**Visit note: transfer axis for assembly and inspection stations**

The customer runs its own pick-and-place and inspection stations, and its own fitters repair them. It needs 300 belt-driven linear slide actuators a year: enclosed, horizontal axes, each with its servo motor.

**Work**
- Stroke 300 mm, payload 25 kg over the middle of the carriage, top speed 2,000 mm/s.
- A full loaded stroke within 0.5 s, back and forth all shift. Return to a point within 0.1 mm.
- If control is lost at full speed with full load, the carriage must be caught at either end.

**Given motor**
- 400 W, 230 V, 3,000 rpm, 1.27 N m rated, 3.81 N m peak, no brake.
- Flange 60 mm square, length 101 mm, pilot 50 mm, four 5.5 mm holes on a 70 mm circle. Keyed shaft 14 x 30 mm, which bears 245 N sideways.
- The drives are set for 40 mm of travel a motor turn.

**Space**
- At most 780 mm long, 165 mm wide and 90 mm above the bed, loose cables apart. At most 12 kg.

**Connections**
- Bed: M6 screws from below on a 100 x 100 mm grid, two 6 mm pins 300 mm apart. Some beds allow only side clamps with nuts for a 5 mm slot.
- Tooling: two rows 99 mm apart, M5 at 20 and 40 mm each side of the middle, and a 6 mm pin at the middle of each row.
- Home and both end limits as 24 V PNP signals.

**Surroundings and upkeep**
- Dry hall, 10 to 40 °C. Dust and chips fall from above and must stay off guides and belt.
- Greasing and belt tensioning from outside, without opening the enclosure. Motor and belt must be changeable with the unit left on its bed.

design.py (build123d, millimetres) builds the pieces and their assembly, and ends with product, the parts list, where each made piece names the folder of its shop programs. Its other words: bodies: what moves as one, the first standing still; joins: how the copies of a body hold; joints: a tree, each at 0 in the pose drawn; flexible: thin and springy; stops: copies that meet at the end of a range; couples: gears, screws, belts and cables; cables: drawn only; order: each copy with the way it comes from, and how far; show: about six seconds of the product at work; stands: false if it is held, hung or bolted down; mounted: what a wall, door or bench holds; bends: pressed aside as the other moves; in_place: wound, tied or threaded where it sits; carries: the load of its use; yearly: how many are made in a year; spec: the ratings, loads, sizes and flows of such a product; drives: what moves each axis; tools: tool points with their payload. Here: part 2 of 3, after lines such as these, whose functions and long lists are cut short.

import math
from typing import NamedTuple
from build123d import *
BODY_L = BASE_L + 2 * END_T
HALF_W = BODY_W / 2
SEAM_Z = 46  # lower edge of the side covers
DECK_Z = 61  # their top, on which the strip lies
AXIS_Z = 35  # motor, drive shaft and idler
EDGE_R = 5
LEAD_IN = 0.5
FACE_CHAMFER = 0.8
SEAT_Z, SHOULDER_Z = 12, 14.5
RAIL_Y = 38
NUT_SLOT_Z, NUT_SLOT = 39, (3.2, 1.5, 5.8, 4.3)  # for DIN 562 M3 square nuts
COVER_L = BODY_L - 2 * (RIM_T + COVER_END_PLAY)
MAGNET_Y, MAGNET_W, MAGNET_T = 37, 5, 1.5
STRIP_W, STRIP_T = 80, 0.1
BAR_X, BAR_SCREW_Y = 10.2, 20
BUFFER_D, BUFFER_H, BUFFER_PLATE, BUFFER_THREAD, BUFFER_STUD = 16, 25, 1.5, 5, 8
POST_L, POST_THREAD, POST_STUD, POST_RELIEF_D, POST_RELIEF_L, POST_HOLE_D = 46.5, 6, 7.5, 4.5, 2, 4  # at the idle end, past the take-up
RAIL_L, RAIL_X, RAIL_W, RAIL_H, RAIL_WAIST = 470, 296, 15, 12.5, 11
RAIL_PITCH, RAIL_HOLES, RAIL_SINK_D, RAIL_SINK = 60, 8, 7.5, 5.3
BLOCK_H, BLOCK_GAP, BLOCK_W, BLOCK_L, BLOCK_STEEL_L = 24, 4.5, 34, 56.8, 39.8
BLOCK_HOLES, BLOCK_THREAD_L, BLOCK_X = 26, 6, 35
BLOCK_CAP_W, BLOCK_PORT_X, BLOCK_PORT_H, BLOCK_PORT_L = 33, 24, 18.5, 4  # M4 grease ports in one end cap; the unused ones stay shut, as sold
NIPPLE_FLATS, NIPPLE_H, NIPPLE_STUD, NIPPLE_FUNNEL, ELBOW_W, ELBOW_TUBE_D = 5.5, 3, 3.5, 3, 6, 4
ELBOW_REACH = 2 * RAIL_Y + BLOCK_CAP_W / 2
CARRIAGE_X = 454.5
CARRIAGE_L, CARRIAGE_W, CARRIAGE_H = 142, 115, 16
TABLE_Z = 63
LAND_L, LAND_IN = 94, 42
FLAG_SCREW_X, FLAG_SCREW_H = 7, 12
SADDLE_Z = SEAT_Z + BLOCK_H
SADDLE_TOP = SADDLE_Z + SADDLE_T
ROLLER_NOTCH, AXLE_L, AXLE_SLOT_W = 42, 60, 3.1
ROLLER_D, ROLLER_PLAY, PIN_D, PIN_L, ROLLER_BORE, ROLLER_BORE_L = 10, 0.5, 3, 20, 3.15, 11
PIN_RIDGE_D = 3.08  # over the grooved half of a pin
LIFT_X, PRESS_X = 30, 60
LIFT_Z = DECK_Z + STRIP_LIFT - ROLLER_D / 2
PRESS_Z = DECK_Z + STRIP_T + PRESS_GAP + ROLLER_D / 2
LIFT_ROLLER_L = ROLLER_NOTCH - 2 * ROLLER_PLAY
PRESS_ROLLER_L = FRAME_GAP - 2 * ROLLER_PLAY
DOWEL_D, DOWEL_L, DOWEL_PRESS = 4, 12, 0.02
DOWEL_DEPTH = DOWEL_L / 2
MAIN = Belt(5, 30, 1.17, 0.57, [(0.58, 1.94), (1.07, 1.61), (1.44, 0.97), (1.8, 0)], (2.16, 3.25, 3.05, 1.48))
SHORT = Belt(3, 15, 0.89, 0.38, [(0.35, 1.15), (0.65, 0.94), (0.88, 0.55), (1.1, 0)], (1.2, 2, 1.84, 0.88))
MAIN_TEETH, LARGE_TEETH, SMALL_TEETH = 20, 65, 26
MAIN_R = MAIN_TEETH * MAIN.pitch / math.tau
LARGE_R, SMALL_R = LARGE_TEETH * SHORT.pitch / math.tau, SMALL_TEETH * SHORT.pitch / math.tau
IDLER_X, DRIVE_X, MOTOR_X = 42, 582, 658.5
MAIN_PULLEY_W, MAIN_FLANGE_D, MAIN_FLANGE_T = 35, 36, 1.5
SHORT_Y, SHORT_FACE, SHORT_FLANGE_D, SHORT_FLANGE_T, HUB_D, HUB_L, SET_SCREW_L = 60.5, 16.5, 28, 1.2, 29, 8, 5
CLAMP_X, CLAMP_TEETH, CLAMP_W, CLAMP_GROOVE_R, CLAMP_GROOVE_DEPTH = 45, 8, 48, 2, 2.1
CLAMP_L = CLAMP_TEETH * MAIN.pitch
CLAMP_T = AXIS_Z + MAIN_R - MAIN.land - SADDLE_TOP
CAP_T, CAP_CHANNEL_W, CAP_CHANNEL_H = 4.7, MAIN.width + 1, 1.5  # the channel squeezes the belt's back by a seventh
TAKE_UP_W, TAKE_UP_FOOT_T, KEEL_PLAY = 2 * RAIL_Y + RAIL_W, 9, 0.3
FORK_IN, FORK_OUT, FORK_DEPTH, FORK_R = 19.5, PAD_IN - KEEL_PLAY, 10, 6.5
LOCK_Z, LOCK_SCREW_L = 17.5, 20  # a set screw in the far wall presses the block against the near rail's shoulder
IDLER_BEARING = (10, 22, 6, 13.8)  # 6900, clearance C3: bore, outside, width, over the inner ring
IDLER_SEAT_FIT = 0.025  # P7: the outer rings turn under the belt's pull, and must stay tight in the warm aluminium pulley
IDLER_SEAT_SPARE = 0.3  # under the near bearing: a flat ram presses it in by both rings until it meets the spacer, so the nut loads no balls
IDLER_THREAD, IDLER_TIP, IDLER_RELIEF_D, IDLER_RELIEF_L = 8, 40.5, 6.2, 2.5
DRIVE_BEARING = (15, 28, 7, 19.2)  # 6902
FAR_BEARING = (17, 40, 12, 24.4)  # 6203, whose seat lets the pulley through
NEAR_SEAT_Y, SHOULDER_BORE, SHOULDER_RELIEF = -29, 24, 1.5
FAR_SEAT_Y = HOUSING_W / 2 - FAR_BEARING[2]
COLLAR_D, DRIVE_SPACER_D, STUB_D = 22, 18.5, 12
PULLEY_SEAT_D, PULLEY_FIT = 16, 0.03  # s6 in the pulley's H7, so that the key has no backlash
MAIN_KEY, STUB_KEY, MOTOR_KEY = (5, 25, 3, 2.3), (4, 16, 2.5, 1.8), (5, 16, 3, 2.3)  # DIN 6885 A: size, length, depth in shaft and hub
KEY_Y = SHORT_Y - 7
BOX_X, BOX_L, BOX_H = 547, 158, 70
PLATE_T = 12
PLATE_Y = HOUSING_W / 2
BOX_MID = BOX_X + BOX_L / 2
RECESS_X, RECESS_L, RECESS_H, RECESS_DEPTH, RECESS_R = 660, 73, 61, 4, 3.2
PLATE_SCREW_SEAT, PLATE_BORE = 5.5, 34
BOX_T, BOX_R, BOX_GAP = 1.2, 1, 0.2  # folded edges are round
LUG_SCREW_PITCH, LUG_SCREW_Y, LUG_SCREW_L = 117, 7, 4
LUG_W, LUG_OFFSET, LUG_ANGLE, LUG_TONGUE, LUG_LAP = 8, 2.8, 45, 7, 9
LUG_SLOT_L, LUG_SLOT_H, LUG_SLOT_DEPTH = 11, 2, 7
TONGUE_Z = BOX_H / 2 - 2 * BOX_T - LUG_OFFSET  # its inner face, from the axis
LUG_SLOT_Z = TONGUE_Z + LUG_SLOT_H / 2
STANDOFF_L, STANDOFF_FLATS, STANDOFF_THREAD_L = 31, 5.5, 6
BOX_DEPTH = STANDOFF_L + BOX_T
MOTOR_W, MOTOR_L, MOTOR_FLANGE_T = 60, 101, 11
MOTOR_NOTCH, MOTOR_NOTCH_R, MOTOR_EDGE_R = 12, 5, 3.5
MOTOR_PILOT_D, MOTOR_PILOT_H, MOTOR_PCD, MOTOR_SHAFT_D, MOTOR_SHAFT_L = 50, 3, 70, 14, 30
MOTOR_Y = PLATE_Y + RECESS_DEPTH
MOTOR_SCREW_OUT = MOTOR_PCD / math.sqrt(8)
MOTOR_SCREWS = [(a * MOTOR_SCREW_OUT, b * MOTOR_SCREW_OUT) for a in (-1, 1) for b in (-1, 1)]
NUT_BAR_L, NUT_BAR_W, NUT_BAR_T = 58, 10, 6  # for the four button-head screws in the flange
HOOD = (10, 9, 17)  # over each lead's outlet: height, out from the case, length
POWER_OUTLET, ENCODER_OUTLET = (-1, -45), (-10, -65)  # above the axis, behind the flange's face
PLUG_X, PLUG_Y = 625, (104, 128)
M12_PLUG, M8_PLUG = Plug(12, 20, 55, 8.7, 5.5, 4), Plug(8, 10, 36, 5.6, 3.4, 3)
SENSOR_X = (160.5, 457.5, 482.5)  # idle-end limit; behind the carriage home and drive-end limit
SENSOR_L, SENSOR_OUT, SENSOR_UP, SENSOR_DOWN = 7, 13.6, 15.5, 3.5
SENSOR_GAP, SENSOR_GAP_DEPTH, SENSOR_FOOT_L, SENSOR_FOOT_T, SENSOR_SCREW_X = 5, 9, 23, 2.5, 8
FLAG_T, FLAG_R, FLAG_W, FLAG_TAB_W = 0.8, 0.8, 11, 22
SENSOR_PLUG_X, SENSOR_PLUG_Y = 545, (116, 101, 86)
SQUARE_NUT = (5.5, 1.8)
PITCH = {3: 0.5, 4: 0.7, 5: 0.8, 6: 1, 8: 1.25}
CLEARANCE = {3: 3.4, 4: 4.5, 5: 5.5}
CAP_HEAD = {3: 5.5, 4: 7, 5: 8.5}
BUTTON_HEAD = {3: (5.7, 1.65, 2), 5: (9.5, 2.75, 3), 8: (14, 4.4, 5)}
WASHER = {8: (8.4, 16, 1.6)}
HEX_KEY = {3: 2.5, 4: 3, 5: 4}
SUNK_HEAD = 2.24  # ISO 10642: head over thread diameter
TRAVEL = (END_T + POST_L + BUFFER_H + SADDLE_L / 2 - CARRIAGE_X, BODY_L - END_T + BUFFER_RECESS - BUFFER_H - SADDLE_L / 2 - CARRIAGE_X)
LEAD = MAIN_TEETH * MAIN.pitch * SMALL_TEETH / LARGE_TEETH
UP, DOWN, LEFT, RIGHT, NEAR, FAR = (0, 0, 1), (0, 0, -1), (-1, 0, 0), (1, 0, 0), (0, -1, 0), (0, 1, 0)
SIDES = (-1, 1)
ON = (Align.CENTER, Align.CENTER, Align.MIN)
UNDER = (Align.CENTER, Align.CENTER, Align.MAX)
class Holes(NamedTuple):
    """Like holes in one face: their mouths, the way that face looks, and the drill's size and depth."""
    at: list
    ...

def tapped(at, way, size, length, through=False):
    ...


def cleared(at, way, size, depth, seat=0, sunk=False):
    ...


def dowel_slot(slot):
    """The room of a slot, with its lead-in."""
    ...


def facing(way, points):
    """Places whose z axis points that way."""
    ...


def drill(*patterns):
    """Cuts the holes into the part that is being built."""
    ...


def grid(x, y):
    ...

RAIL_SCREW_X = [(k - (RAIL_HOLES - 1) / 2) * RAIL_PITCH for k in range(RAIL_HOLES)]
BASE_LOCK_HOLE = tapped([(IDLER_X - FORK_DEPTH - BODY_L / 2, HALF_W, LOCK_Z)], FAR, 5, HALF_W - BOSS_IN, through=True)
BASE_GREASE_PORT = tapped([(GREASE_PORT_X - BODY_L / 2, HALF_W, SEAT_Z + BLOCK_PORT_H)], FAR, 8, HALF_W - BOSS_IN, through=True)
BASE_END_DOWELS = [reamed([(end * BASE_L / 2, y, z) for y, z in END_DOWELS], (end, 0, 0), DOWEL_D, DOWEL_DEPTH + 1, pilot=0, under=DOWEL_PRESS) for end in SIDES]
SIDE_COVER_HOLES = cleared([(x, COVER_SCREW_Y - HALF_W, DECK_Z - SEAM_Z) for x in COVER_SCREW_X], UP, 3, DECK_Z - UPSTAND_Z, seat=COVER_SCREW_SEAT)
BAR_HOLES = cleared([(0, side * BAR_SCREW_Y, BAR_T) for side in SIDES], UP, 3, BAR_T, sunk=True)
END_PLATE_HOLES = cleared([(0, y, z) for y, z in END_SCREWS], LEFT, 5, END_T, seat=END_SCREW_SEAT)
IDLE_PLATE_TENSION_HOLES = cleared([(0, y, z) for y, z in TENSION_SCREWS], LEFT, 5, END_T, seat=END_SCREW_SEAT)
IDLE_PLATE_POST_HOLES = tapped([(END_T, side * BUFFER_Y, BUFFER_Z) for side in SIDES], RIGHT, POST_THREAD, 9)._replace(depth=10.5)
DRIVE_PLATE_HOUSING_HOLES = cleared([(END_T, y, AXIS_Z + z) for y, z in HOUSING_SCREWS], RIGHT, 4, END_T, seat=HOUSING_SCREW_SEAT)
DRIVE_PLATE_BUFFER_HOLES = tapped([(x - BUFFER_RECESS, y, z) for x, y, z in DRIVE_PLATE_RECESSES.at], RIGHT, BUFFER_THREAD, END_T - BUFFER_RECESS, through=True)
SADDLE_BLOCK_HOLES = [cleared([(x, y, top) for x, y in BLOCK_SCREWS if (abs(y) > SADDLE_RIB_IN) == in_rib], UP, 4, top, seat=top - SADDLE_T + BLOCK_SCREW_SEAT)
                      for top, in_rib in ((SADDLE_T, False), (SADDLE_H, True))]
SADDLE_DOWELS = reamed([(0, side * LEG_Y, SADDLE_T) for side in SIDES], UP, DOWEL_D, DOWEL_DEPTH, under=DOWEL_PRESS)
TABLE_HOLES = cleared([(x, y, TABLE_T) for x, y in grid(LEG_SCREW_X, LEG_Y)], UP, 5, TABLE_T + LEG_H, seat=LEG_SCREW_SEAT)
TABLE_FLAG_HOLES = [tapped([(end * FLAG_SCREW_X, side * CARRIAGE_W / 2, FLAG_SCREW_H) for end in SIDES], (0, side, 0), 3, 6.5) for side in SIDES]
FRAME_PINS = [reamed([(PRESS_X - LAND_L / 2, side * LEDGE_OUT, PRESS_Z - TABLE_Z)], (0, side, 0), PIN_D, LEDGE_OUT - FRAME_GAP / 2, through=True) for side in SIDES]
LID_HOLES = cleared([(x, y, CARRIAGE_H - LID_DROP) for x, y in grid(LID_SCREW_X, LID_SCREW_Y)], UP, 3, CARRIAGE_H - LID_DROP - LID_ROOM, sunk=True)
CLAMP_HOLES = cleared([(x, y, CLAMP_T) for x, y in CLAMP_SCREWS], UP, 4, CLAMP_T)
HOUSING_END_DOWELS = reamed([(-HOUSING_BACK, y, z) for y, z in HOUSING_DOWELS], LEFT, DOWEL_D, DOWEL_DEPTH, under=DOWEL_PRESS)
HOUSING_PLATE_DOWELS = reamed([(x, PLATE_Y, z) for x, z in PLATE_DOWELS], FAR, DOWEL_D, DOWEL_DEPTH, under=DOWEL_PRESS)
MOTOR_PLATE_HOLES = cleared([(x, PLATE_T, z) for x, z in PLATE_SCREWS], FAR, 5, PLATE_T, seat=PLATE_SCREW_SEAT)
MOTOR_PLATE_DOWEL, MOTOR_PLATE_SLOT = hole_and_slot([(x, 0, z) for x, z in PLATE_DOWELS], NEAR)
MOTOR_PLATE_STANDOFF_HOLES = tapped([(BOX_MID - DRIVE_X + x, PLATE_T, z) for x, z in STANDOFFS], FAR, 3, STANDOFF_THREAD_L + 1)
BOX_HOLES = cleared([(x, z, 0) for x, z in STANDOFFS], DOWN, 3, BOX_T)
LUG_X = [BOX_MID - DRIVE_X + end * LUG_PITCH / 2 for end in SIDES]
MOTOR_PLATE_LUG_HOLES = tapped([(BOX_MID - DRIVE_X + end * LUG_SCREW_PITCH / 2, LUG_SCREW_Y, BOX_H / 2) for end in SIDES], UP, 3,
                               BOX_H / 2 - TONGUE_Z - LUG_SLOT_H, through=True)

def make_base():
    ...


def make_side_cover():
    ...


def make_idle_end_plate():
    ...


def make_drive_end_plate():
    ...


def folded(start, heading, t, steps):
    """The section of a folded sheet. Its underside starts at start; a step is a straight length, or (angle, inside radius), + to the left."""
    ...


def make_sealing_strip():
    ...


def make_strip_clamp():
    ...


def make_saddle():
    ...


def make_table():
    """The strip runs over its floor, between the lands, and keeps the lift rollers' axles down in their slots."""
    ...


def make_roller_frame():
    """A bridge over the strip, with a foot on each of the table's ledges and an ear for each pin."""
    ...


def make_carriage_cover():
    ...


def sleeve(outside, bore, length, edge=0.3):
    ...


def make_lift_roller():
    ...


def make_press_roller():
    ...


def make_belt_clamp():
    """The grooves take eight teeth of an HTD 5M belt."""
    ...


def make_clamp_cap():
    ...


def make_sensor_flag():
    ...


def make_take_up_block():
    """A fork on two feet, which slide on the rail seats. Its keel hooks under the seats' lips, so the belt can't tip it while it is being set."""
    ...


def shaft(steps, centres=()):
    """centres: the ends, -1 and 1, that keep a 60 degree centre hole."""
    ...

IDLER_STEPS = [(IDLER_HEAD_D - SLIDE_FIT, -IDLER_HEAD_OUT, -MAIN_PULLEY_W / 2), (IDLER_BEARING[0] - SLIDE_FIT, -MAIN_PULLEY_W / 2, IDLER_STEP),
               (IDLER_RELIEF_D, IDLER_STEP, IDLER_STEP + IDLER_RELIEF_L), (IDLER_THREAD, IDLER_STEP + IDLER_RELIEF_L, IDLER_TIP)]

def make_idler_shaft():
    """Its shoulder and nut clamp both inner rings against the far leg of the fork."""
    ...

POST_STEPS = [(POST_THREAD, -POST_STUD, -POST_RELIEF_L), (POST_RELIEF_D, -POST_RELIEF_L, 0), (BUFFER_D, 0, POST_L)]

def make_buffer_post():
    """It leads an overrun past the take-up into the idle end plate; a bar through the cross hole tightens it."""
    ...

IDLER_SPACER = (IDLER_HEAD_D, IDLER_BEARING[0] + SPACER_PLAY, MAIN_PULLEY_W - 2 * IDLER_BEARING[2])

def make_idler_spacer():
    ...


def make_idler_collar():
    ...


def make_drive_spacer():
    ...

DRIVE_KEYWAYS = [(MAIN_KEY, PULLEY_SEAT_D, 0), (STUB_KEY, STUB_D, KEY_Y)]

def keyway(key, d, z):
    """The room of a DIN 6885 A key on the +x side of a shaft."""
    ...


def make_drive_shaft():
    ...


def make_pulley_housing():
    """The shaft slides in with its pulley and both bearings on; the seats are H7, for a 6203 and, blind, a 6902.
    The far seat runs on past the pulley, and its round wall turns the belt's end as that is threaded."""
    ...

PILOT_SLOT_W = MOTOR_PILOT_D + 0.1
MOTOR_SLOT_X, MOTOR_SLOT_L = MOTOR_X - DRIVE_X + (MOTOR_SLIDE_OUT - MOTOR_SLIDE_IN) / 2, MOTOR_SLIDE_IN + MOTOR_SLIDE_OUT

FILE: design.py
def make_motor_plate():
    """It closes the far bearing seat, and the 60 frame motor slides in its recess."""
    with BuildPart() as plate:
        with Locations((BOX_MID - DRIVE_X, PLATE_T / 2, 0)):
            Box(BOX_L, PLATE_T, BOX_H)
        chamfer(plate.faces().sort_by(Axis.Y)[0].edges(), FACE_CHAMFER)
        with BuildSketch(Plane.XZ):
            with Locations((RECESS_X - DRIVE_X, 0)):
                RectangleRounded(RECESS_L, RECESS_H, RECESS_R)
        extrude(amount=-RECESS_DEPTH, mode=Mode.SUBTRACT)
        with BuildSketch(Plane.XZ):
            Circle(PLATE_BORE / 2)
            with Locations((MOTOR_SLOT_X, 0)):
                SlotCenterToCenter(MOTOR_SLOT_L, PILOT_SLOT_W)
                with Locations(*MOTOR_SCREWS):
                    SlotCenterToCenter(MOTOR_SLOT_L, CLEARANCE[5])
        extrude(amount=-PLATE_T, mode=Mode.SUBTRACT)
        with BuildSketch(Plane.XZ.offset(-PLATE_T)):
            with Locations(*[(x, LUG_SLOT_Z) for x in LUG_X]):
                SlotOverall(LUG_SLOT_L, LUG_SLOT_H)
        extrude(amount=LUG_SLOT_DEPTH, mode=Mode.SUBTRACT)
        drill(MOTOR_PLATE_HOLES, MOTOR_PLATE_DOWEL, MOTOR_PLATE_LUG_HOLES, MOTOR_PLATE_STANDOFF_HOLES)
        add(dowel_slot(MOTOR_PLATE_SLOT), mode=Mode.SUBTRACT)
    return plate.part


BOX_BEND = BOX_R + BOX_T
BOX_WALL = BOX_DEPTH - BOX_BEND
BOX_END_W = BOX_H - 2 * (BOX_T + BOX_GAP)


def make_reduction_cover():
    """A folded tray, its back on z = 0. The long walls lap over the ends of the short ones."""
    with BuildPart() as tray:
        Box(BOX_L - 2 * BOX_BEND, BOX_H - 2 * BOX_BEND, BOX_T, align=ON)
        for plane, across, along, wall in ((Plane.YZ, BOX_H, BOX_L, BOX_L), (Plane.XZ, BOX_L, BOX_H, BOX_END_W)):
            for turn in (0, 180):
                side = Rot(0, 0, turn) * plane.location
                extrude(side * folded((across / 2 - BOX_BEND, 0), 0, BOX_T, [(90, BOX_R)]), amount=along / 2 - BOX_BEND, both=True)
                extrude(side * folded((across / 2, BOX_BEND), 90, BOX_T, [BOX_WALL]), amount=wall / 2, both=True)
        drill(BOX_HOLES)
    return tray.part


LUG_RAMP = (LUG_OFFSET - (2 * BOX_R + BOX_T) * (1 - math.cos(math.radians(LUG_ANGLE)))) / math.sin(math.radians(LUG_ANGLE))
LUG_STEPS = [LUG_TONGUE, (LUG_ANGLE, BOX_R), LUG_RAMP, (-LUG_ANGLE, BOX_R), LUG_LAP]


def make_cover_lug():
    """A joggled tongue, spot-welded inside the tray; a set screw pinches it in a slot of the motor plate."""
    with BuildPart() as lug:
        extrude(Plane.YZ * folded((0, 0), 0, BOX_T, LUG_STEPS), amount=LUG_W / 2, both=True)
    return lug.part


NUT_BAR_HOLES = tapped([(0, side * MOTOR_SCREW_OUT, NUT_BAR_T) for side in SIDES], UP, 5, NUT_BAR_T, through=True)


def make_motor_nut_bar():
    """It slides with the motor behind the plate's slots, so that one key sets the short belt."""
    with BuildPart() as bar:
        Box(NUT_BAR_W, NUT_BAR_L, NUT_BAR_T, align=ON)
        drill(NUT_BAR_HOLES)
    return bar.part


# ---------------------------------------------------------------- bought pieces
def rail_section(play):
    w, n, h = RAIL_W / 2 + play, RAIL_WAIST / 2 + play, RAIL_H
    half = [(w, -play), (w, h * 0.45), (n, h * 0.58), (n, h * 0.68), (w, h * 0.8), (w, h * 0.95 + play), (w - h * 0.05, h + play)]
    with BuildSketch(Plane.YZ) as section:
        Polygon(*half, *[(-y, z) for y, z in reversed(half)], align=None)
    return section.sketch


def make_rail():
    with BuildPart() as rail:
        extrude(rail_section(0), amount=RAIL_L / 2, both=True)
        drill(Holes([(x, 0, RAIL_H) for x in RAIL_SCREW_X], UP, CLEARANCE[4], RAIL_H, seat_d=RAIL_SINK_D, seat=RAIL_SINK))
    return rail.part


BLOCK_THREADS = Holes([(x, y, BLOCK_H) for x, y in grid(BLOCK_HOLES / 2, BLOCK_HOLES / 2)], UP, 4, BLOCK_THREAD_L)
BLOCK_END_PORT = Holes([(BLOCK_L / 2, 0, BLOCK_PORT_H)], RIGHT, 4, BLOCK_PORT_L)
BLOCK_SIDE_PORTS = [Holes([(BLOCK_PORT_X, side * BLOCK_CAP_W / 2, BLOCK_PORT_H)], (0, side, 0), 4, BLOCK_PORT_L) for side in SIDES]


def make_guide_block():
    with BuildPart() as block:
        with Locations((0, 0, BLOCK_GAP)):
            Box(BLOCK_STEEL_L, BLOCK_W, BLOCK_H - BLOCK_GAP, align=ON)
            Box(BLOCK_L, BLOCK_CAP_W, BLOCK_H - BLOCK_GAP - 1, align=ON)  # ball returns and wipers
        extrude(rail_section(0.05), amount=BLOCK_L, both=True, mode=Mode.SUBTRACT)
        drill(BLOCK_THREADS, BLOCK_END_PORT, *BLOCK_SIDE_PORTS)
    return block.part


def make_grease_nipple():
    """Of the funnel type, for a grease gun's pointed nozzle."""
    with BuildPart() as nipple:
        with BuildSketch():
            RegularPolygon(NIPPLE_FLATS / 2, 6, major_radius=False)
        extrude(amount=NIPPLE_H)
        Cylinder(2, NIPPLE_STUD, align=UNDER)
        with Locations((0, 0, NIPPLE_H)):
            Cone(NIPPLE_FUNNEL / 6, NIPPLE_FUNNEL / 2, NIPPLE_FUNNEL / 3, align=UNDER, mode=Mode.SUBTRACT)
    return nipple.part


def make_grease_elbow():
    """Its tube brings a near block's nipple across to the far wall, between the runs of the belt."""
    with BuildPart() as elbow:
        Box(ELBOW_W, ELBOW_W, ELBOW_W, align=ON)
        Cylinder(2, NIPPLE_STUD, align=UNDER)
        with Locations(*facing(RIGHT, [(ELBOW_REACH, 0, ELBOW_W / 2)])):
            Cylinder(ELBOW_TUBE_D / 2, ELBOW_REACH, align=UNDER)
            add(make_grease_nipple())
    return elbow.part


def belt_loop(form, r1, r2, centres, first):
    """A belt round pulleys at x = 0 and x = centres, in x and z, with a tooth at first along its upper run."""
    lean = math.asin((r1 - r2) / centres)
    run = centres * math.cos(lean)
    wrap2 = r2 * (math.pi - 2 * lean)
    length = 2 * run + wrap2 + r1 * (math.pi + 2 * lean)

    def point(s, h):
        s %= length
        if s < run:
            return (r1 + h) * math.sin(lean) + s * math.cos(lean), (r1 + h) * math.cos(lean) - s * math.sin(lean)
        if s < run + wrap2:
            turn = lean + (s - run) / r2
            return centres + (r2 + h) * math.sin(turn), (r2 + h) * math.cos(turn)
        s -= run + wrap2
        if s < run:
            return centres + (r2 + h) * math.sin(lean) - s * math.cos(lean), -(r2 + h) * math.cos(lean) - s * math.sin(lean)
        turn = math.pi - lean + (s - run) / r1
        return (r1 + h) * math.sin(turn), (r1 + h) * math.cos(turn)

    tooth = [(-u, depth) for u, depth in reversed(form.tooth)] + form.tooth
    inside = [point(first + k * form.pitch + u, -form.land - depth) for k in range(round(length / form.pitch)) for u, depth in tooth]
    a, b, c, d = (point(s, form.back) for s in (0, run, run + wrap2, 2 * run + wrap2))
    with BuildLine() as back:
        Line(a, b)
        ThreePointArc(b, (centres + r2 + form.back, 0), c)
        Line(c, d)
        ThreePointArc(d, (-r1 - form.back, 0), a)
    return Plane.XZ * Face(back.wire(), [Wire.make_polygon(inside)])


def make_main_belt():
    """Cut from the roll; its ends lie in the two clamps."""
    with BuildPart() as belt:
        extrude(belt_loop(MAIN, MAIN_R, MAIN_R, DRIVE_X - IDLER_X, 0), amount=MAIN.width / 2, both=True)
        with Locations((CARRIAGE_X - IDLER_X, 0, MAIN_R)):
            Box(2 * CLAMP_X - CLAMP_L, MAIN.width, MAIN_R, mode=Mode.SUBTRACT)
    return belt.part


SHORT_LEAN = math.asin((LARGE_R - SMALL_R) / (MOTOR_X - DRIVE_X))
SMALL_PHASE = math.degrees(SHORT_LEAN - (SHORT_LEAN * LARGE_R + (MOTOR_X - DRIVE_X) * math.cos(SHORT_LEAN)) / SMALL_R)


def make_reduction_belt():
    with BuildPart() as belt:
        extrude(belt_loop(SHORT, LARGE_R, SMALL_R, MOTOR_X - DRIVE_X, -SHORT_LEAN * LARGE_R), amount=SHORT.width / 2, both=True)
    return belt.part


def toothed(form, teeth, width, phase=0.0):
    """The toothed rim of a pulley, centred on z = 0."""
    depth, mouth, floor, corner = form.groove
    r = teeth * form.pitch / math.tau - form.land
    with BuildSketch() as groove:
        Polygon((0.3, mouth / 2), (-depth, floor / 2), (-depth, -floor / 2), (0.3, -mouth / 2), align=None)
        fillet(groove.vertices().sort_by(Axis.X)[:2], corner)
    with BuildPart() as rim:
        with BuildSketch():
            Circle(r)
            with PolarLocations(r, teeth, start_angle=phase):
                add(groove.sketch, mode=Mode.SUBTRACT)
        extrude(amount=width / 2, both=True)
    return rim.part


def keyed_bore(d, key):
    size, _, _, depth = key
    with BuildSketch() as bore:
        Circle(d / 2)
        Rectangle(d / 2 + depth, size, align=(Align.MIN, Align.CENTER))
    return bore.sketch


def main_pulley():
    with BuildPart() as pulley:
        add(toothed(MAIN, MAIN_TEETH, MAIN_PULLEY_W - 2 * MAIN_FLANGE_T))
        with Locations(*[(0, 0, side * (MAIN_PULLEY_W - MAIN_FLANGE_T) / 2) for side in SIDES]):
            Cylinder(MAIN_FLANGE_D / 2, MAIN_FLANGE_T)
    return pulley.part


def make_drive_pulley():
    with BuildPart() as pulley:
        add(main_pulley())
        extrude(keyed_bore(PULLEY_SEAT_D, MAIN_KEY), amount=MAIN_PULLEY_W, both=True, mode=Mode.SUBTRACT)
    return pulley.part


def make_idler_pulley():
    _, seat, width, _ = IDLER_BEARING
    with BuildPart() as pulley:
        add(main_pulley())
        for side, depth in zip(SIDES, (width + IDLER_SEAT_SPARE, width)):
            drill(Holes([(0, 0, side * MAIN_PULLEY_W / 2)], (0, 0, side), seat - 3, MAIN_PULLEY_W, seat_d=seat - IDLER_SEAT_FIT, seat=depth))
    return pulley.part


def hub_holes(bore, key):
    """For two M4 set screws: one bears on the key, the other on the shaft."""
    size, _, sunk, _ = key
    z, wall = -(SHORT_FACE + HUB_L) / 2, (HUB_D - bore) / 2
    return [Holes([(HUB_D / 2, 0, z)], RIGHT, 4, wall - size + sunk), Holes([(0, HUB_D / 2, z)], FAR, 4, wall)]


def hubbed_pulley(teeth, bore, key, phase, flanged):
    with BuildPart() as pulley:
        add(toothed(SHORT, teeth, SHORT_FACE, phase))
        with Locations((0, 0, -SHORT_FACE / 2)):
            Cylinder(HUB_D / 2, HUB_L, align=UNDER)
        if flanged:  # the hub is the other flange
            with Locations((0, 0, SHORT_FACE / 2)):
                Cylinder(SHORT_FLANGE_D / 2, SHORT_FLANGE_T, align=ON)
        extrude(keyed_bore(bore, key), amount=SHORT_FACE + HUB_L, both=True, mode=Mode.SUBTRACT)
        drill(*(holes._replace(depth=HUB_D / 2) for holes in hub_holes(bore, key)))
    return pulley.part


def make_large_pulley():
    return hubbed_pulley(LARGE_TEETH, STUB_D, STUB_KEY, 0, flanged=False)


def make_motor_pulley():
    return hubbed_pulley(SMALL_TEETH, MOTOR_SHAFT_D, MOTOR_KEY, SMALL_PHASE, flanged=True)


FLANGE_HOLES = cleared([(x, y, -MOTOR_FLANGE_T) for x, y in MOTOR_SCREWS], DOWN, 5, MOTOR_FLANGE_T)
ROTOR_INSIDE = 20


def make_servo_motor():
    """The flange's face lies on z = 0. The stator, brakeless, and the encoder are inside the case."""
    with BuildPart() as motor:
        with BuildSketch():
            RectangleRounded(MOTOR_W, MOTOR_W, EDGE_R)
        extrude(amount=-MOTOR_FLANGE_T)
        with BuildSketch() as case:
            Rectangle(MOTOR_W, MOTOR_W - 2 * MOTOR_NOTCH)
            Rectangle(MOTOR_W - 2 * MOTOR_NOTCH, MOTOR_W)
            corners = case.vertices().group_by(lambda v: round(math.hypot(v.X, v.Y)))
            fillet(corners[0], MOTOR_NOTCH_R)
            fillet(case.vertices().group_by(lambda v: round(math.hypot(v.X, v.Y)))[-1], MOTOR_EDGE_R)
        extrude(amount=-MOTOR_L)
        Cylinder(MOTOR_PILOT_D / 2, MOTOR_PILOT_H, align=ON)
        with Locations(*[(up, MOTOR_W / 2, back) for up, back in (POWER_OUTLET, ENCODER_OUTLET)]):
            Box(*HOOD, align=(Align.CENTER, Align.MIN, Align.MAX))
        drill(FLANGE_HOLES, Holes([(0, 0, MOTOR_PILOT_H)], UP, MOTOR_SHAFT_D + 0.1, MOTOR_PILOT_H + ROTOR_INSIDE + 0.1))
    return motor.part


def make_motor_shaft():
    with BuildPart() as axle:
        add(shaft([(MOTOR_SHAFT_D, -ROTOR_INSIDE, MOTOR_SHAFT_L)]))
        add(keyway(MOTOR_KEY, MOTOR_SHAFT_D, KEY_Y - MOTOR_Y), mode=Mode.SUBTRACT)
        drill(tapped([(0, 0, MOTOR_SHAFT_L)], UP, 5, 10))
    return axle.part


def make_plug(form):
    """A keyed cable plug, its threaded ring at z = 0."""
    waist, boot = 0.85 * form.d, form.length - 10
    with BuildPart() as plug:
        add(shaft([(form.thread, 0, 8.5), (form.d, 8.5, 14), (waist, 14, 16), (form.d, 16, boot), (waist, boot, form.length)]))
        Cylinder(form.cup / 2, 8, align=ON, mode=Mode.SUBTRACT)
        with Locations((0, form.cup / 2, 0)):
            Box(0.7, 1, 8, align=ON)
        with PolarLocations(form.pin_circle / 2, form.pins, start_angle=90 + 180 / form.pins):
            Cylinder(0.5, 8, align=ON)
    return plug.part


def hexagon_nut(size, flats, height, collar=0.0):
    with BuildPart() as nut:
        with BuildSketch():
            RegularPolygon(flats / 2, 6, major_radius=False)
        extrude(amount=height)
        if collar:
            Cylinder(flats / 2 - 0.4, height + collar, align=ON)
        Cylinder(size / 2, height + collar, align=ON, mode=Mode.SUBTRACT)
    return nut.part


def make_square_nut():
    side, height = SQUARE_NUT
    with BuildPart() as nut:
        Box(side, side, height, align=UNDER)
        Hole(1.5)
    return nut.part


def make_standoff():
    undercut = 1.5 * PITCH[3]
    with BuildPart() as standoff:
        with BuildSketch():
            RegularPolygon(STANDOFF_FLATS / 2, 6, major_radius=False, rotation=30)
        extrude(amount=STANDOFF_L)
        Cylinder(1.2, undercut, align=UNDER)
        with Locations((0, 0, -undercut)):
            Cylinder(1.5, STANDOFF_THREAD_L - undercut, align=UNDER)
        drill(Holes([(0, 0, STANDOFF_L)], UP, 3, STANDOFF_THREAD_L))
    return standoff.part


def make_sensor():
    """A slot photo sensor; its foot lies on y = 0, and the beam crosses between the arms."""
    with BuildPart() as sensor:
        with Locations((0, 0, -SENSOR_DOWN)):
            for length, out, height in ((SENSOR_L, SENSOR_OUT, SENSOR_DOWN + SENSOR_UP), (SENSOR_FOOT_L, SENSOR_FOOT_T, 2 * SENSOR_DOWN)):
                Box(length, out, height, align=(Align.CENTER, Align.MIN, Align.MIN))
        with Locations((0, SENSOR_OUT / 2, SENSOR_UP)):
            Box(SENSOR_L, SENSOR_GAP, SENSOR_GAP_DEPTH, align=UNDER, mode=Mode.SUBTRACT)
        drill(cleared([(end * SENSOR_SCREW_X, 0, 0) for end in SIDES], NEAR, 3, SENSOR_FOOT_T))
    return sensor.part


def make_magnet():
    with BuildPart() as magnet:
        Box(COVER_L, MAGNET_W, MAGNET_T, align=UNDER)
    return magnet.part


def make_buffer_stud():
    with BuildPart() as stud:
        Cylinder(BUFFER_D / 2, BUFFER_PLATE, align=ON)
        Cylinder(BUFFER_THREAD / 2, BUFFER_STUD, align=UNDER)
    return stud.part


def make_buffer():
    with BuildPart() as pad:
        with Locations((0, 0, BUFFER_PLATE)):
            Cylinder(BUFFER_D / 2, BUFFER_H - BUFFER_PLATE, align=ON)
        fillet(pad.edges().sort_by(Axis.Z)[-1], 1.5)
    return pad.part


def inner_ring(bore, outside, width, over):
    return sleeve(over, bore, width, 0.1)


def outer_ring(bore, outside, width, over):
    return sleeve(outside, over + 0.4, width)


def parallel_key(size, length, *depths):
    with BuildPart() as key:
        with BuildSketch():
            SlotOverall(length, size)
        extrude(amount=size)
        chamfer(key.edges().group_by(Axis.Z)[0] + key.edges().group_by(Axis.Z)[-1], 0.3)
    return key.part


def dowel(d, length):
    return sleeve(d, 0, length, d / 10)


def make_grooved_pin():
    """Its ridges bite into the acetal frame, and the roller turns on its plain half."""
    with BuildPart() as pin:
        add(dowel(PIN_D, PIN_L))
        with Locations((0, 0, PIN_L / 2)):
            Cylinder(PIN_RIDGE_D / 2, PIN_L / 2 - LEAD_IN, align=ON)
    return pin.part


def washer(size):
    bore, outside, thickness = WASHER[size]
    return sleeve(outside, bore, thickness, 0.1)


def screw(size, length, head):
    """A socket screw with a "cap", "button" or "sunk" head, or a "set" screw."""
    r, tip = size / 2, 0.12 * size
    if head == "cap":
        rim = CAP_HEAD[size] / 2
        top, key, outline = size, HEX_KEY[size], [(r, 0), (rim, 0), (rim, 0.9 * size), (rim - 0.1 * size, size)]
    elif head == "button":
        across, top, key = BUTTON_HEAD[size]
        outline = [(r, 0), (across / 2, 0), (across / 2, 0.15 * top), (0.4 * across, 0.65 * top), (0.24 * across, top)]
    elif head == "sunk":
        rim = SUNK_HEAD * r
        top, key, outline = 0, 0.625 * size, [(r, r - rim), (rim, 0)]
    else:
        top, key, outline = 0, size / 2, [(r, 0)]
    with BuildPart() as body:
        with BuildSketch(Plane.XZ):
            Polygon((0, -length), (r - tip, -length), (r, tip - length), *outline, (0, top), align=None)
        revolve(axis=Axis.Z)
        with BuildSketch(Plane.XY.offset(top)):
            RegularPolygon(key / 2, 6, major_radius=False)
        extrude(amount=-0.45 * size, mode=Mode.SUBTRACT)
    return body.part


# ---------------------------------------------------------------- places
def on_axis(x, y, z=AXIS_Z):
    """Across the body: the piece's z points to the far side, its x up."""
    return Location(Plane(origin=(x, y, z), x_dir=UP, z_dir=FAR))


def seated(place, holes, lift=0.0):
    """Where a screw or pin stands in each of a placed piece's holes: on its seat, or lift above it."""
    return [place * mouth * Pos(0, 0, lift - holes.seat) for mouth in facing(holes.way, holes.at)]


def key_place(x, key, d, y):
    return Pos(x, y, AXIS_Z + d / 2 - key[2]) * Rot(0, 0, 90)


def hub_screws(place, bore, key):
    return [seated(place, holes, SET_SCREW_L - holes.depth)[0] for holes in hub_holes(bore, key)]


TURNED = Rot(0, 0, 180)
BASE_AT = Pos(BODY_L / 2, 0, 0)
SIDE_COVERS_AT = [BASE_AT * turn * Pos(0, HALF_W, SEAM_Z) for turn in (TURNED, Rot(0, 0, 0))]
IDLE_PLATE_AT, DRIVE_PLATE_AT = Pos(0, 0, 0), Pos(BODY_L, 0, 0) * TURNED
BARS_AT = [Pos(x, 0, DECK_Z + STRIP_T) for x in (BAR_X, BODY_L - BAR_X)]
BLOCKS_AT = [Pos(CARRIAGE_X + x, y, SEAT_Z) * Rot(0, 0, 180 * (x > 0)) for x, y in grid(BLOCK_X, RAIL_Y)]  # near and far by turns; ports inward
ELBOWS_AT = [facing((-end, 0, 0), [(CARRIAGE_X + end * (BLOCK_X - BLOCK_L / 2), -RAIL_Y, SEAT_Z + BLOCK_PORT_H)])[0] for end in SIDES]
NIPPLES_AT = [seated(at, port)[0] for at, port in zip(BLOCKS_AT[1::2], reversed(BLOCK_SIDE_PORTS))]
SADDLE_AT, TABLE_AT = Pos(CARRIAGE_X, 0, SADDLE_Z), Pos(CARRIAGE_X, 0, TABLE_Z)
FRAMES_AT = [TABLE_AT * turn * Pos(LAND_L / 2, 0, 0) for turn in (TURNED, Rot(0, 0, 0))]
CLAMPS_AT = [Pos(CARRIAGE_X + end * CLAMP_X, 0, SADDLE_TOP) for end in SIDES]
FLAG_AT = TABLE_AT * Pos(0, CARRIAGE_W / 2, FLAG_SCREW_H)
TAKE_UP_AT, HOUSING_AT, MOTOR_PLATE_AT = Pos(IDLER_X, 0, AXIS_Z), Pos(DRIVE_X, 0, AXIS_Z), Pos(DRIVE_X, PLATE_Y, AXIS_Z)
POSTS_AT = seated(IDLE_PLATE_AT, IDLE_PLATE_POST_HOLES)
BUFFERS_AT = [at * Pos(0, 0, POST_L) for at in POSTS_AT] + seated(DRIVE_PLATE_AT, DRIVE_PLATE_BUFFER_HOLES)
IDLER_BEARINGS_AT = [on_axis(IDLER_X, y) for y in (-MAIN_PULLEY_W / 2, MAIN_PULLEY_W / 2 - IDLER_BEARING[2])]
NUT_BARS_AT = facing(FAR, [(MOTOR_X + end * MOTOR_SCREW_OUT, PLATE_Y + PLATE_T, AXIS_Z) for end in SIDES])
BOX_AT = facing(NEAR, [(BOX_MID, PLATE_Y + PLATE_T + BOX_DEPTH, AXIS_Z)])[0]
LUGS_AT = [MOTOR_PLATE_AT * Pos(x, PLATE_T - LUG_SLOT_DEPTH + 0.5, TONGUE_Z) for x in LUG_X]
SENSOR_SCREWS = [x + end * SENSOR_SCREW_X for x in SENSOR_X for end in SIDES]

if __name__ == "__main__":
    side_cover, strip_clamp, magnet, rail, guide_block = make_side_cover(), make_strip_clamp(), make_magnet(), make_rail(), make_guide_block()
    roller_frame, lift_roller, press_roller = make_roller_frame(), make_lift_roller(), make_press_roller()
    belt_clamp, clamp_cap, cover_lug, sensor, square_nut = make_belt_clamp(), make_clamp_cap(), make_cover_lug(), make_sensor(), make_square_nut()
    buffer, buffer_stud, plug, sensor_plug = make_buffer(), make_buffer_stud(), make_plug(M12_PLUG), make_plug(M8_PLUG)
    idler_inner, idler_outer = inner_ring(*IDLER_BEARING), outer_ring(*IDLER_BEARING)
    buffer_post, grease_nipple, grease_elbow, standoff = make_buffer_post(), make_grease_nipple(), make_grease_elbow(), make_standoff()
    dowel_pin, roller_pin, roller_axle = dowel(DOWEL_D, DOWEL_L), make_grooved_pin(), dowel(PIN_D, AXLE_L)
    m3x10, m4x10, m4x14, m4x16, m5x16, m5x20 = (screw(d, length, "cap") for d, length in ((3, 10), (4, 10), (4, 14), (4, 16), (5, 16), (5, 20)))
    sunk_m3x8, sunk_m3x14 = screw(3, 8, "sunk"), screw(3, 14, "sunk")
    button_m5x25, button_m3x6, set_m3, set_m4 = screw(5, 25, "button"), screw(3, 6, "button"), screw(3, LUG_SCREW_L, "set"), screw(4, SET_SCREW_L, "set")
    button_m8x8, set_m5x20, nut_bar = screw(8, 8, "button"), screw(5, LOCK_SCREW_L, "set"), make_motor_nut_bar()
    assembly = Compound(children=[
        BASE_AT * make_base(),  # Base-1
        *[place * side_cover for place in SIDE_COVERS_AT],  # Side cover
        *[place * m3x10 for at in SIDE_COVERS_AT for place in seated(at, SIDE_COVER_HOLES)],  # Side cover screw

        *[BASE_AT * Pos(0, side * MAGNET_Y, DECK_Z) * magnet for side in SIDES],  # Magnetic strip
        IDLE_PLATE_AT * make_idle_end_plate(),  # Idle end plate-1
        DRIVE_PLATE_AT * make_drive_end_plate(),  # Drive end plate-1
        *[place * m5x16 for at in (IDLE_PLATE_AT, DRIVE_PLATE_AT) for place in seated(at, END_PLATE_HOLES)],  # End plate screw
        *[place * dowel_pin for holes in BASE_END_DOWELS for place in seated(BASE_AT, holes, -DOWEL_DEPTH)],  # End plate dowel
        BASE_AT * Pos(0, 0, DECK_Z) * make_sealing_strip(),  # Sealing strip-1
        *[place * strip_clamp for place in BARS_AT],  # Strip clamp
        *[place * sunk_m3x8 for at in BARS_AT for place in seated(at, BAR_HOLES)],  # Strip clamp screw
        *[Pos(RAIL_X, side * RAIL_Y, SEAT_Z) * rail for side in SIDES],  # Rail
        *[Pos(RAIL_X + x, side * RAIL_Y, SEAT_Z + RAIL_H - RAIL_SINK) * m4x14 for side in SIDES for x in RAIL_SCREW_X],  # Rail screw
        *[place * guide_block for place in BLOCKS_AT],  # Guide block
        *[place * grease_elbow for place in ELBOWS_AT],  # Grease elbow
        *[place * grease_nipple for place in NIPPLES_AT],  # Grease nipple
        seated(BASE_AT, BASE_GREASE_PORT)[0] * button_m8x8,  # Grease port screw-1
        SADDLE_AT * make_saddle(),  # Saddle-1
        *[place * m4x10 for holes in SADDLE_BLOCK_HOLES for place in seated(SADDLE_AT, holes)],  # Block screw
        *[place * belt_clamp for place in CLAMPS_AT],  # Belt clamp
        *[place * Pos(0, 0, CLAMP_T) * clamp_cap for place in CLAMPS_AT],  # Clamp cap
        *[place * m4x16 for at in CLAMPS_AT for place in seated(at, CLAMP_HOLES, CAP_T)],  # Clamp screw
        TABLE_AT * make_table(),  # Table-1
        *[place * dowel_pin for place in seated(SADDLE_AT, SADDLE_DOWELS, -DOWEL_DEPTH)],  # Table dowel
        *[place * m5x16 for place in seated(TABLE_AT, TABLE_HOLES)],  # Table screw
        *[on_axis(CARRIAGE_X + end * LIFT_X, -LIFT_ROLLER_L / 2, LIFT_Z) * lift_roller for end in SIDES],  # Lift roller
        *[on_axis(CARRIAGE_X + end * LIFT_X, -AXLE_L / 2, LIFT_Z) * roller_axle for end in SIDES],  # Lift roller axle
        *[place * roller_frame for place in FRAMES_AT],  # Roller frame
        *[on_axis(CARRIAGE_X + end * PRESS_X, -PRESS_ROLLER_L / 2, PRESS_Z) * press_roller for end in SIDES],  # Press roller
        *[place * roller_pin for at in FRAMES_AT for holes in FRAME_PINS for place in seated(at, holes, -PIN_L)],  # Press roller pin
        TABLE_AT * make_carriage_cover(),  # Carriage cover-1
        *[place * sunk_m3x14 for place in seated(TABLE_AT, LID_HOLES)],  # Carriage cover screw
        FLAG_AT * make_sensor_flag(),  # Sensor flag-1
        *[place * button_m3x6 for place in seated(TABLE_AT, TABLE_FLAG_HOLES[1], FLAG_T)],  # Flag screw
        TAKE_UP_AT * make_take_up_block(),  # Take-up block-1
        *[place * m5x20 for place in seated(IDLE_PLATE_AT, IDLE_PLATE_TENSION_HOLES)],  # Tension screw
        seated(BASE_AT, BASE_LOCK_HOLE, TAKE_UP_W / 2 + LOCK_SCREW_L - HALF_W)[0] * set_m5x20,  # Lock screw-1
        on_axis(IDLER_X, 0) * make_idler_shaft(),  # Idler shaft-1
        on_axis(IDLER_X, 0) * make_idler_pulley(),  # Idler pulley-1
        *[place * idler_inner for place in IDLER_BEARINGS_AT],  # Idler bearing inner ring
        *[place * idler_outer for place in IDLER_BEARINGS_AT],  # Idler bearing outer ring
        on_axis(IDLER_X, -IDLER_SPACER[2] / 2) * make_idler_spacer(),  # Idler spacer-1
        on_axis(IDLER_X, MAIN_PULLEY_W / 2) * make_idler_collar(),  # Idler collar-1
        on_axis(IDLER_X, FORK_OUT) * washer(IDLER_THREAD),  # Idler washer-1
        on_axis(IDLER_X, FORK_OUT + WASHER[IDLER_THREAD][2]) * hexagon_nut(IDLER_THREAD, 13, 6.8, 2.4),  # Idler nut-1
        *[place * buffer_post for place in POSTS_AT],  # Buffer post
        *[place * buffer_stud for place in BUFFERS_AT],  # Buffer stud
        *[place * buffer for place in BUFFERS_AT],  # Buffer
        TAKE_UP_AT * make_main_belt(),  # Main belt-1
        HOUSING_AT * make_pulley_housing(),  # Pulley housing-1
        *[place * m4x16 for place in seated(DRIVE_PLATE_AT, DRIVE_PLATE_HOUSING_HOLES)],  # Housing screw
        *[place * dowel_pin for holes in (HOUSING_END_DOWELS, HOUSING_PLATE_DOWELS) for place in seated(HOUSING_AT, holes, -DOWEL_DEPTH)],  # Housing dowel
        on_axis(DRIVE_X, 0) * make_drive_shaft(),  # Drive shaft-1
        on_axis(DRIVE_X, NEAR_SEAT_Y) * inner_ring(*DRIVE_BEARING),  # Drive bearing inner ring-1
        on_axis(DRIVE_X, NEAR_SEAT_Y) * outer_ring(*DRIVE_BEARING),  # Drive bearing outer ring-1
        on_axis(DRIVE_X, FAR_SEAT_Y) * inner_ring(*FAR_BEARING),  # Far bearing inner ring-1
        on_axis(DRIVE_X, FAR_SEAT_Y) * outer_ring(*FAR_BEARING),  # Far bearing outer ring-1
        on_axis(DRIVE_X, NEAR_SEAT_Y + DRIVE_BEARING[2]) * make_drive_spacer(),  # Drive spacer-1
        on_axis(DRIVE_X, 0) * make_drive_pulley(),  # Drive pulley-1
        key_place(DRIVE_X, *DRIVE_KEYWAYS[0]) * parallel_key(*MAIN_KEY),  # Drive pulley key-1
        on_axis(DRIVE_X, SHORT_Y) * make_large_pulley(),  # Large pulley-1
        key_place(DRIVE_X, *DRIVE_KEYWAYS[1]) * parallel_key(*STUB_KEY),  # Large pulley key-1
        *[place * set_m4 for place in hub_screws(on_axis(DRIVE_X, SHORT_Y), STUB_D, STUB_KEY)],  # Large pulley screw
        MOTOR_PLATE_AT * make_motor_plate(),  # Motor plate-1
        *[place * m5x16 for place in seated(MOTOR_PLATE_AT, MOTOR_PLATE_HOLES)],  # Motor plate screw
        on_axis(MOTOR_X, MOTOR_Y) * make_servo_motor(),  # Servo motor-1
        on_axis(MOTOR_X, MOTOR_Y) * make_motor_shaft(),  # Motor shaft-1
        *[place * nut_bar for place in NUT_BARS_AT],  # Motor nut bar
        *[place * button_m5x25 for place in seated(on_axis(MOTOR_X, MOTOR_Y), FLANGE_HOLES)],  # Motor screw
        on_axis(MOTOR_X, SHORT_Y) * make_motor_pulley(),  # Motor pulley-1
        key_place(MOTOR_X, MOTOR_KEY, MOTOR_SHAFT_D, KEY_Y) * parallel_key(*MOTOR_KEY),  # Motor key-1
        *[place * set_m4 for place in hub_screws(on_axis(MOTOR_X, SHORT_Y), MOTOR_SHAFT_D, MOTOR_KEY)],  # Motor pulley screw
        Pos(DRIVE_X, SHORT_Y, AXIS_Z) * make_reduction_belt(),  # Reduction belt-1
        BOX_AT * make_reduction_cover(),  # Reduction cover-1
        *[place * standoff for place in seated(MOTOR_PLATE_AT, MOTOR_PLATE_STANDOFF_HOLES)],  # Cover standoff
        *[place * button_m3x6 for place in seated(BOX_AT, BOX_HOLES)],  # Reduction cover screw
        *[place * cover_lug for place in LUGS_AT],  # Cover lug
        *[place * set_m3 for place in seated(MOTOR_PLATE_AT, MOTOR_PLATE_LUG_HOLES, LUG_SCREW_L - BOX_T - LUG_OFFSET)],  # Cover lug screw
        facing(RIGHT, [(PLUG_X, PLUG_Y[0], M12_PLUG.d / 2)])[0] * plug,  # Power plug-1
        facing(RIGHT, [(PLUG_X, PLUG_Y[1], M12_PLUG.d / 2)])[0] * plug,  # Encoder plug-1
        *[Pos(x, HALF_W, NUT_SLOT_Z) * sensor for x in SENSOR_X],  # Photo sensor
        *[on_axis(x, HALF_W + SENSOR_FOOT_T, NUT_SLOT_Z) * button_m3x6 for x in SENSOR_SCREWS],  # Sensor screw
        *[on_axis(x, HALF_W - NUT_SLOT[1], NUT_SLOT_Z) * square_nut for x in SENSOR_SCREWS],  # Slot nut
        *[facing(LEFT, [(SENSOR_PLUG_X, y, M8_PLUG.d / 2)])[0] * sensor_plug for y in SENSOR_PLUG_Y],  # Sensor plug
    ])


# ---------------------------------------------------------------- product
def copies(name, *numbers):
    """Copies 1 to n of a piece, or copies a to b."""
    first, last = numbers if len(numbers) == 2 else (1, numbers[0])
    return [f"{name}-{k}" for k in range(first, last + 1)]


def made(name, material, finish, **more):
    return {name: {"folder": name.lower().replace(" ", "_").replace("-", "_"), "material": material, "finish": finish, **more}}


def threads(*patterns):
    return [{"male": False, "d": h.d, "pitch": PITCH[h.d], "from": list(p), "to": list(Vector(p) - Vector(h.way) * h.depth)} for h in patterns for p in h.at]


def thread(male, d, pitch, start, end):
    return [{"male": male, "d": d, "pitch": pitch, "from": [0, 0, start], "to": [0, 0, end]}]


def put(names, way=UP, travel=70):
    return {"put": [names] if isinstance(names, str) else names, "from": list(way), "travel": travel}


def bearing(name, k):
    return [f"{name} bearing inner ring-{k}", f"{name} bearing outer ring-{k}"]


def hinge(name, on, x, z):
    return {"name": name, "type": "hinge", "on": on, "moves": name, "at": [x, 0, z], "axis": list(FAR)}


def lead(d, *points):
    return {"d": d, "finish": "black rubber", "through": [["frame", list(at), list(way)] for at, way in points]}


def motor_lead(d, outlet, low, plug_y):
    past, start = BOX_X + BOX_L + 4, (MOTOR_X + MOTOR_W / 2 + HOOD[1] / 2, MOTOR_Y + outlet[1], AXIS_Z + outlet[0])
    return lead(d, (start, FAR), ((past, PLATE_Y + 2, low), FAR), ((past, plug_y - 27, low), FAR), ((PLUG_X + M12_PLUG.length, plug_y, M12_PLUG.d / 2), LEFT))


def sensor_lead(k, *between):
    start, end = (SENSOR_X[k], HALF_W + SENSOR_OUT - 4, NUT_SLOT_Z - SENSOR_DOWN), (SENSOR_PLUG_X - M8_PLUG.length, SENSOR_PLUG_Y[k], M8_PLUG.d / 2)
    return lead(2.6, (start, DOWN), *[(at, RIGHT) for at in between], (end, RIGHT))


EXTRUDED, PLATE, ACETAL, MILD, SHEET = "aluminium 6063-T6", "aluminium 6061-T6", "acetal (POM)", "free-cutting steel 11SMnPb30", "steel DC01"
CLEAR, BLACK = "#e2e2e4 anodised aluminium", "#3a3a3c anodised aluminium"
GUIDE = "profile rail and carriage 15, low type, rail 15 x 12.5, 470 long, 7.8 kN"
SERVO = "AC servo motor 60 frame, 230 V 400 W, 1.27 N m, 3000 rpm, with 17-bit absolute encoder and two leads"
BUFFER = "polyurethane buffer 16 x 25, 90 Shore A, one stud M5 x 8"
BRIGHT = ("Side cover screw", "Strip clamp screw", "Carriage cover screw", "Flag screw", "Sensor screw", "Reduction cover screw", "Grease port screw")
# The motor could give 3.81 N m, but the drive caps it, since its shaft bears only 245 N sideways
MOTOR_RATED, TORQUE_CAP, MOTOR_RPM, EFFICIENCY = 1.27, 2.7, 3000, 0.9
THRUST = EFFICIENCY * math.tau * 1000 / LEAD  # newtons at the carriage for each N m at the motor
PAYLOAD_KG = 25
SLOT_LEAD_Y = HALF_W - NUT_SLOT[3] + 1.5

product = {
    "name": "Enclosed belt-driven linear module 135, 300 stroke, folded 400 W servo",
    "yearly": 300,
    "pieces": {
        **made("Base", EXTRUDED, CLEAR),
        **made("Side cover", EXTRUDED, CLEAR),
        **made("Idle end plate", PLATE, BLACK),
        **made("Drive end plate", PLATE, BLACK),
        **made("Sealing strip", "stainless spring steel 301", "stainless steel", flexible=True),  # rolled full hard, which makes it magnetic
        **made("Strip clamp", PLATE, CLEAR),
        **made("Saddle", PLATE, CLEAR),
        **made("Belt clamp", PLATE, CLEAR),
        **made("Clamp cap", PLATE, CLEAR),
        **made("Table", PLATE, CLEAR),
        **made("Roller frame", ACETAL, "black plastic"),
        **made("Lift roller", ACETAL, "white plastic"),
        **made("Press roller", ACETAL, "white plastic"),
        **made("Carriage cover", PLATE, CLEAR),
        **made("Sensor flag", SHEET, "zinc steel"),
        **made("Take-up block", PLATE, CLEAR),
        **made("Idler shaft", "steel C45", "blackened steel", threads=thread(True, IDLER_THREAD, PITCH[IDLER_THREAD], *IDLER_STEPS[-1][1:])),
        **made("Idler spacer", MILD, "blackened steel"),
        **made("Idler collar", MILD, "blackened steel"),
        **made("Buffer post", MILD, "blackened steel", threads=thread(True, POST_THREAD, PITCH[POST_THREAD], *POST_STEPS[0][1:])),
        **made("Pulley housing", PLATE, BLACK),
        **made("Drive shaft", "steel C45", "blackened steel"),
        **made("Drive spacer", MILD, "blackened steel"),
        **made("Motor plate", PLATE, BLACK),
        **made("Reduction cover", SHEET, "#6e6e70 paint"),
        **made("Cover lug", SHEET, "#6e6e70 paint"),
        **made("Motor nut bar", "mild steel S235", "zinc steel"),
        "Rail": {"bought": GUIDE, "material": "bearing steel", "finish": "ground steel", "grams": 585},
        "Guide block": {"bought": GUIDE, "material": "bearing steel", "finish": "ground steel", "grams": 150,
                        "threads": threads(BLOCK_THREADS, BLOCK_END_PORT, *BLOCK_SIDE_PORTS)},
        "Grease nipple": {"bought": "grease nipple M4, funnel type, straight", "material": "brass", "finish": "brass", "grams": 0.8,
                          "threads": thread(True, 4, PITCH[4], 0, -NIPPLE_STUD)},
        "Grease elbow": {"bought": "grease nipple M4, funnel type, 90 degrees, with extension tube 4 x 90", "material": "brass", "finish": "brass", "grams": 9,
                         "threads": thread(True, 4, PITCH[4], 0, -NIPPLE_STUD)},
        "Servo motor": {"bought": SERVO, "material": "aluminium", "finish": "#66666a paint", "grams": 1145},
        "Motor shaft": {"bought": SERVO, "material": "steel C45", "finish": "steel", "grams": 55},
        "Main belt": {"bought": "timing belt round-tooth 5 mm, 30 wide, open, 1130 long, polyurethane with steel cords", "material": "rubber", "finish": "black rubber", "grams": 133, "flexible": True},
        "Reduction belt": {"bought": "timing belt 3GT, 15 wide, endless, 294 long, 98 teeth", "material": "rubber", "finish": "black rubber", "grams": 10, "flexible": True},
        "Drive pulley": {"bought": "timing pulley HTD 5M, 20 teeth, 30 mm belt, bore 16 H7, keyway", "material": "aluminium 6061", "finish": "aluminium", "grams": 44},
        "Idler pulley": {"bought": "timing idler pulley HTD 5M, 20 teeth, 30 mm belt, two seats 22 P7", "material": "aluminium 6061", "finish": "aluminium", "grams": 33},
        "Large pulley": {"bought": "timing pulley 3GT, 65 teeth, 15 mm belt, bore 12, keyway", "material": "aluminium 6061", "finish": "aluminium", "grams": 132,
                         "threads": threads(*hub_holes(STUB_D, STUB_KEY))},
        "Motor pulley": {"bought": "timing pulley 3GT, 26 teeth, 15 mm belt, bore 14, keyway", "material": "steel C45", "finish": "blackened steel", "grams": 66,
                         "threads": threads(*hub_holes(MOTOR_SHAFT_D, MOTOR_KEY))},
        # The idler's two 6900 are ordered with clearance C3, since their tight seats close the outer rings
        **{f"{name} bearing {ring} ring": {"bought": f"BEARING {size}"} for name, size in (("Drive", 6902), ("Far", 6203), ("Idler", 6900)) for ring in ("inner", "outer")},
        **{name: {"bought": f"parallel key DIN6885 A {size} x {size} x {length}, steel C45", "material": "steel C45", "finish": "bright steel"}
           for name, (size, length, *_) in (("Drive pulley key", MAIN_KEY), ("Large pulley key", STUB_KEY), ("Motor key", MOTOR_KEY))},
        "Press roller pin": {"bought": "grooved pin ISO 8745 3 x 20, half length, steel", "material": "free-cutting steel", "finish": "bright steel", "grams": 1.1},
        "Lift roller axle": {"bought": "ground steel pin 3 h8 x 60, hardened", "material": "bearing steel", "finish": "ground steel", "grams": 3.3},
        "Magnetic strip": {"bought": "magnetic strip 5 x 1.5, rubber-bonded ferrite, 535 long", "material": "ferrite", "finish": "dark grey plastic", "grams": 15},
        "Buffer": {"bought": BUFFER, "material": "TPU", "finish": "black rubber", "grams": 5.7},
        "Buffer stud": {"bought": BUFFER, "material": "zinc steel", "finish": "zinc steel", "grams": 3.6,
                        "threads": thread(True, BUFFER_THREAD, PITCH[BUFFER_THREAD], 0, -BUFFER_STUD)},
        "Cover standoff": {"bought": "male-female hexagon standoff M3 x 31 + 6, 5.5 across flats, brass", "material": "brass", "finish": "brass", "grams": 6.9,
                           "threads": thread(True, 3, PITCH[3], -1.5 * PITCH[3], -STANDOFF_THREAD_L) + thread(False, 3, PITCH[3], STANDOFF_L, STANDOFF_L - STANDOFF_THREAD_L)},
        "Photo sensor": {"bought": "slot photo sensor, 5 mm gap, 24 V 15 mA, PNP, with lead", "material": "PBT", "finish": "light grey plastic", "grams": 3},
        "Sensor plug": {"bought": "moulded cable plug M8 A, 3 pins, straight, 60 V, 3 A, on the sensor's lead", "material": "pa66", "finish": "black plastic", "grams": 5},
        "Power plug": {"bought": "circular cable plug M12 S, 3 pins and earth, straight, 630 V, 12 A", "material": "pa66", "finish": "black plastic", "grams": 25},
        "Encoder plug": {"bought": "circular cable plug M12 A, 4 pins, straight, shielded, 250 V, 4 A", "material": "pa66", "finish": "black plastic", "grams": 23},
        "Slot nut": {"bought": "square nut DIN 562 M3", "material": "mild steel", "finish": "zinc steel", "grams": 0.3, "threads": thread(False, 3, PITCH[3], 0, -SQUARE_NUT[1])},
        **{name: {"bought": size, **({"finish": "zinc steel"} if name in BRIGHT else {})} for size, names in {
            "ISO4762 M3x10": ["Side cover screw"], "ISO4762 M4x10": ["Block screw"], "ISO4762 M4x14": ["Rail screw"],
            "ISO4762 M4x16": ["Clamp screw", "Housing screw"], "ISO4762 M5x16": ["End plate screw", "Motor plate screw", "Table screw"],
            "ISO4762 M5x20": ["Tension screw"], "ISO10642 M3x8": ["Strip clamp screw"], "ISO10642 M3x14": ["Carriage cover screw"],
            "ISO7380 M5x25": ["Motor screw"], "ISO7380 M3x6": ["Flag screw", "Sensor screw", "Reduction cover screw"], "ISO7380 M8x8": ["Grease port screw"],
            "ISO4026 M3x4": ["Cover lug screw"], "ISO4026 M4x5": ["Large pulley screw", "Motor pulley screw"], "ISO4026 M5x20": ["Lock screw"],
            "ISO2338 4x12": ["End plate dowel", "Housing dowel", "Table dowel"],
            "ISO7089 M8": ["Idler washer"], "ISO7040 M8": ["Idler nut"],
        }.items() for name in names},
    },
    "bodies": {
        "frame": ["Base-1"],
        "carriage": ["Saddle-1", "Table-1", "Carriage cover-1", "Sensor flag-1", *copies("Guide block", 4), *copies("Block screw", 16),
                     *copies("Belt clamp", 2), *copies("Clamp cap", 2), *copies("Clamp screw", 8), *copies("Table dowel", 2),
                     *copies("Lift roller axle", 2), *copies("Table screw", 4), *copies("Roller frame", 2), *copies("Press roller pin", 4),
                     *copies("Carriage cover screw", 4), *copies("Flag screw", 2), *copies("Grease elbow", 2), *copies("Grease nipple", 2)],
        "drive shaft": ["Drive shaft-1", "Drive pulley-1", "Drive pulley key-1", "Drive spacer-1", "Large pulley-1", "Large pulley key-1",
                        *copies("Large pulley screw", 2), "Drive bearing inner ring-1", "Far bearing inner ring-1"],
        "idler": ["Idler pulley-1", *copies("Idler bearing outer ring", 2)],
        "rotor": ["Motor shaft-1", "Motor pulley-1", "Motor key-1", *copies("Motor pulley screw", 2)],
        **{f"{kind.lower()} roller {k}": [f"{kind} roller-{k}"] for kind in ("Lift", "Press") for k in (1, 2)},
    },
    # The buffer posts and the screws of carriage, take-up, motor and pulleys go in with medium thread locker, which is not listed as a join
    "joins": [
        *[[f"Magnetic strip-{k}", f"Side cover-{k}", "glue"] for k in (1, 2)],
        *[[lug, "Reduction cover-1", "weld"] for lug in copies("Cover lug", 2)],  # spot welds
        *[[pin, "Base-1", "press"] for pin in copies("End plate dowel", 4)],
        *[[pin, "Pulley housing-1", "press"] for pin in copies("Housing dowel", 4)],
        *[[pin, "Saddle-1", "press"] for pin in copies("Table dowel", 2)],
        *[[axle, "Table-1", "rests"] for axle in copies("Lift roller axle", 2)],  # the strip's own spring keeps them down, more than their weight
        *[[f"Press roller pin-{k}", f"Roller frame-{(k + 1) // 2}", "press"] for k in range(1, 5)],
        *[[copy, "Drive shaft-1", "press"] for copy in ("Drive pulley-1", "Drive bearing inner ring-1", "Far bearing inner ring-1")],
        *[[ring, "Idler pulley-1", "press"] for ring in copies("Idler bearing outer ring", 2)],
    ],
    "joints": [
        {"name": "X", "type": "slide", "on": "frame", "moves": "carriage", "at": [CARRIAGE_X, 0, SADDLE_Z], "axis": list(RIGHT), "range": list(TRAVEL)},
        hinge("drive shaft", "frame", DRIVE_X, AXIS_Z),
        hinge("idler", "frame", IDLER_X, AXIS_Z),
        hinge("rotor", "frame", MOTOR_X, AXIS_Z),
        *[hinge(f"{kind} roller {k}", "carriage", CARRIAGE_X + end * x, z)
          for kind, x, z in (("lift", LIFT_X, LIFT_Z), ("press", PRESS_X, PRESS_Z)) for k, end in zip((1, 2), SIDES)],
    ],
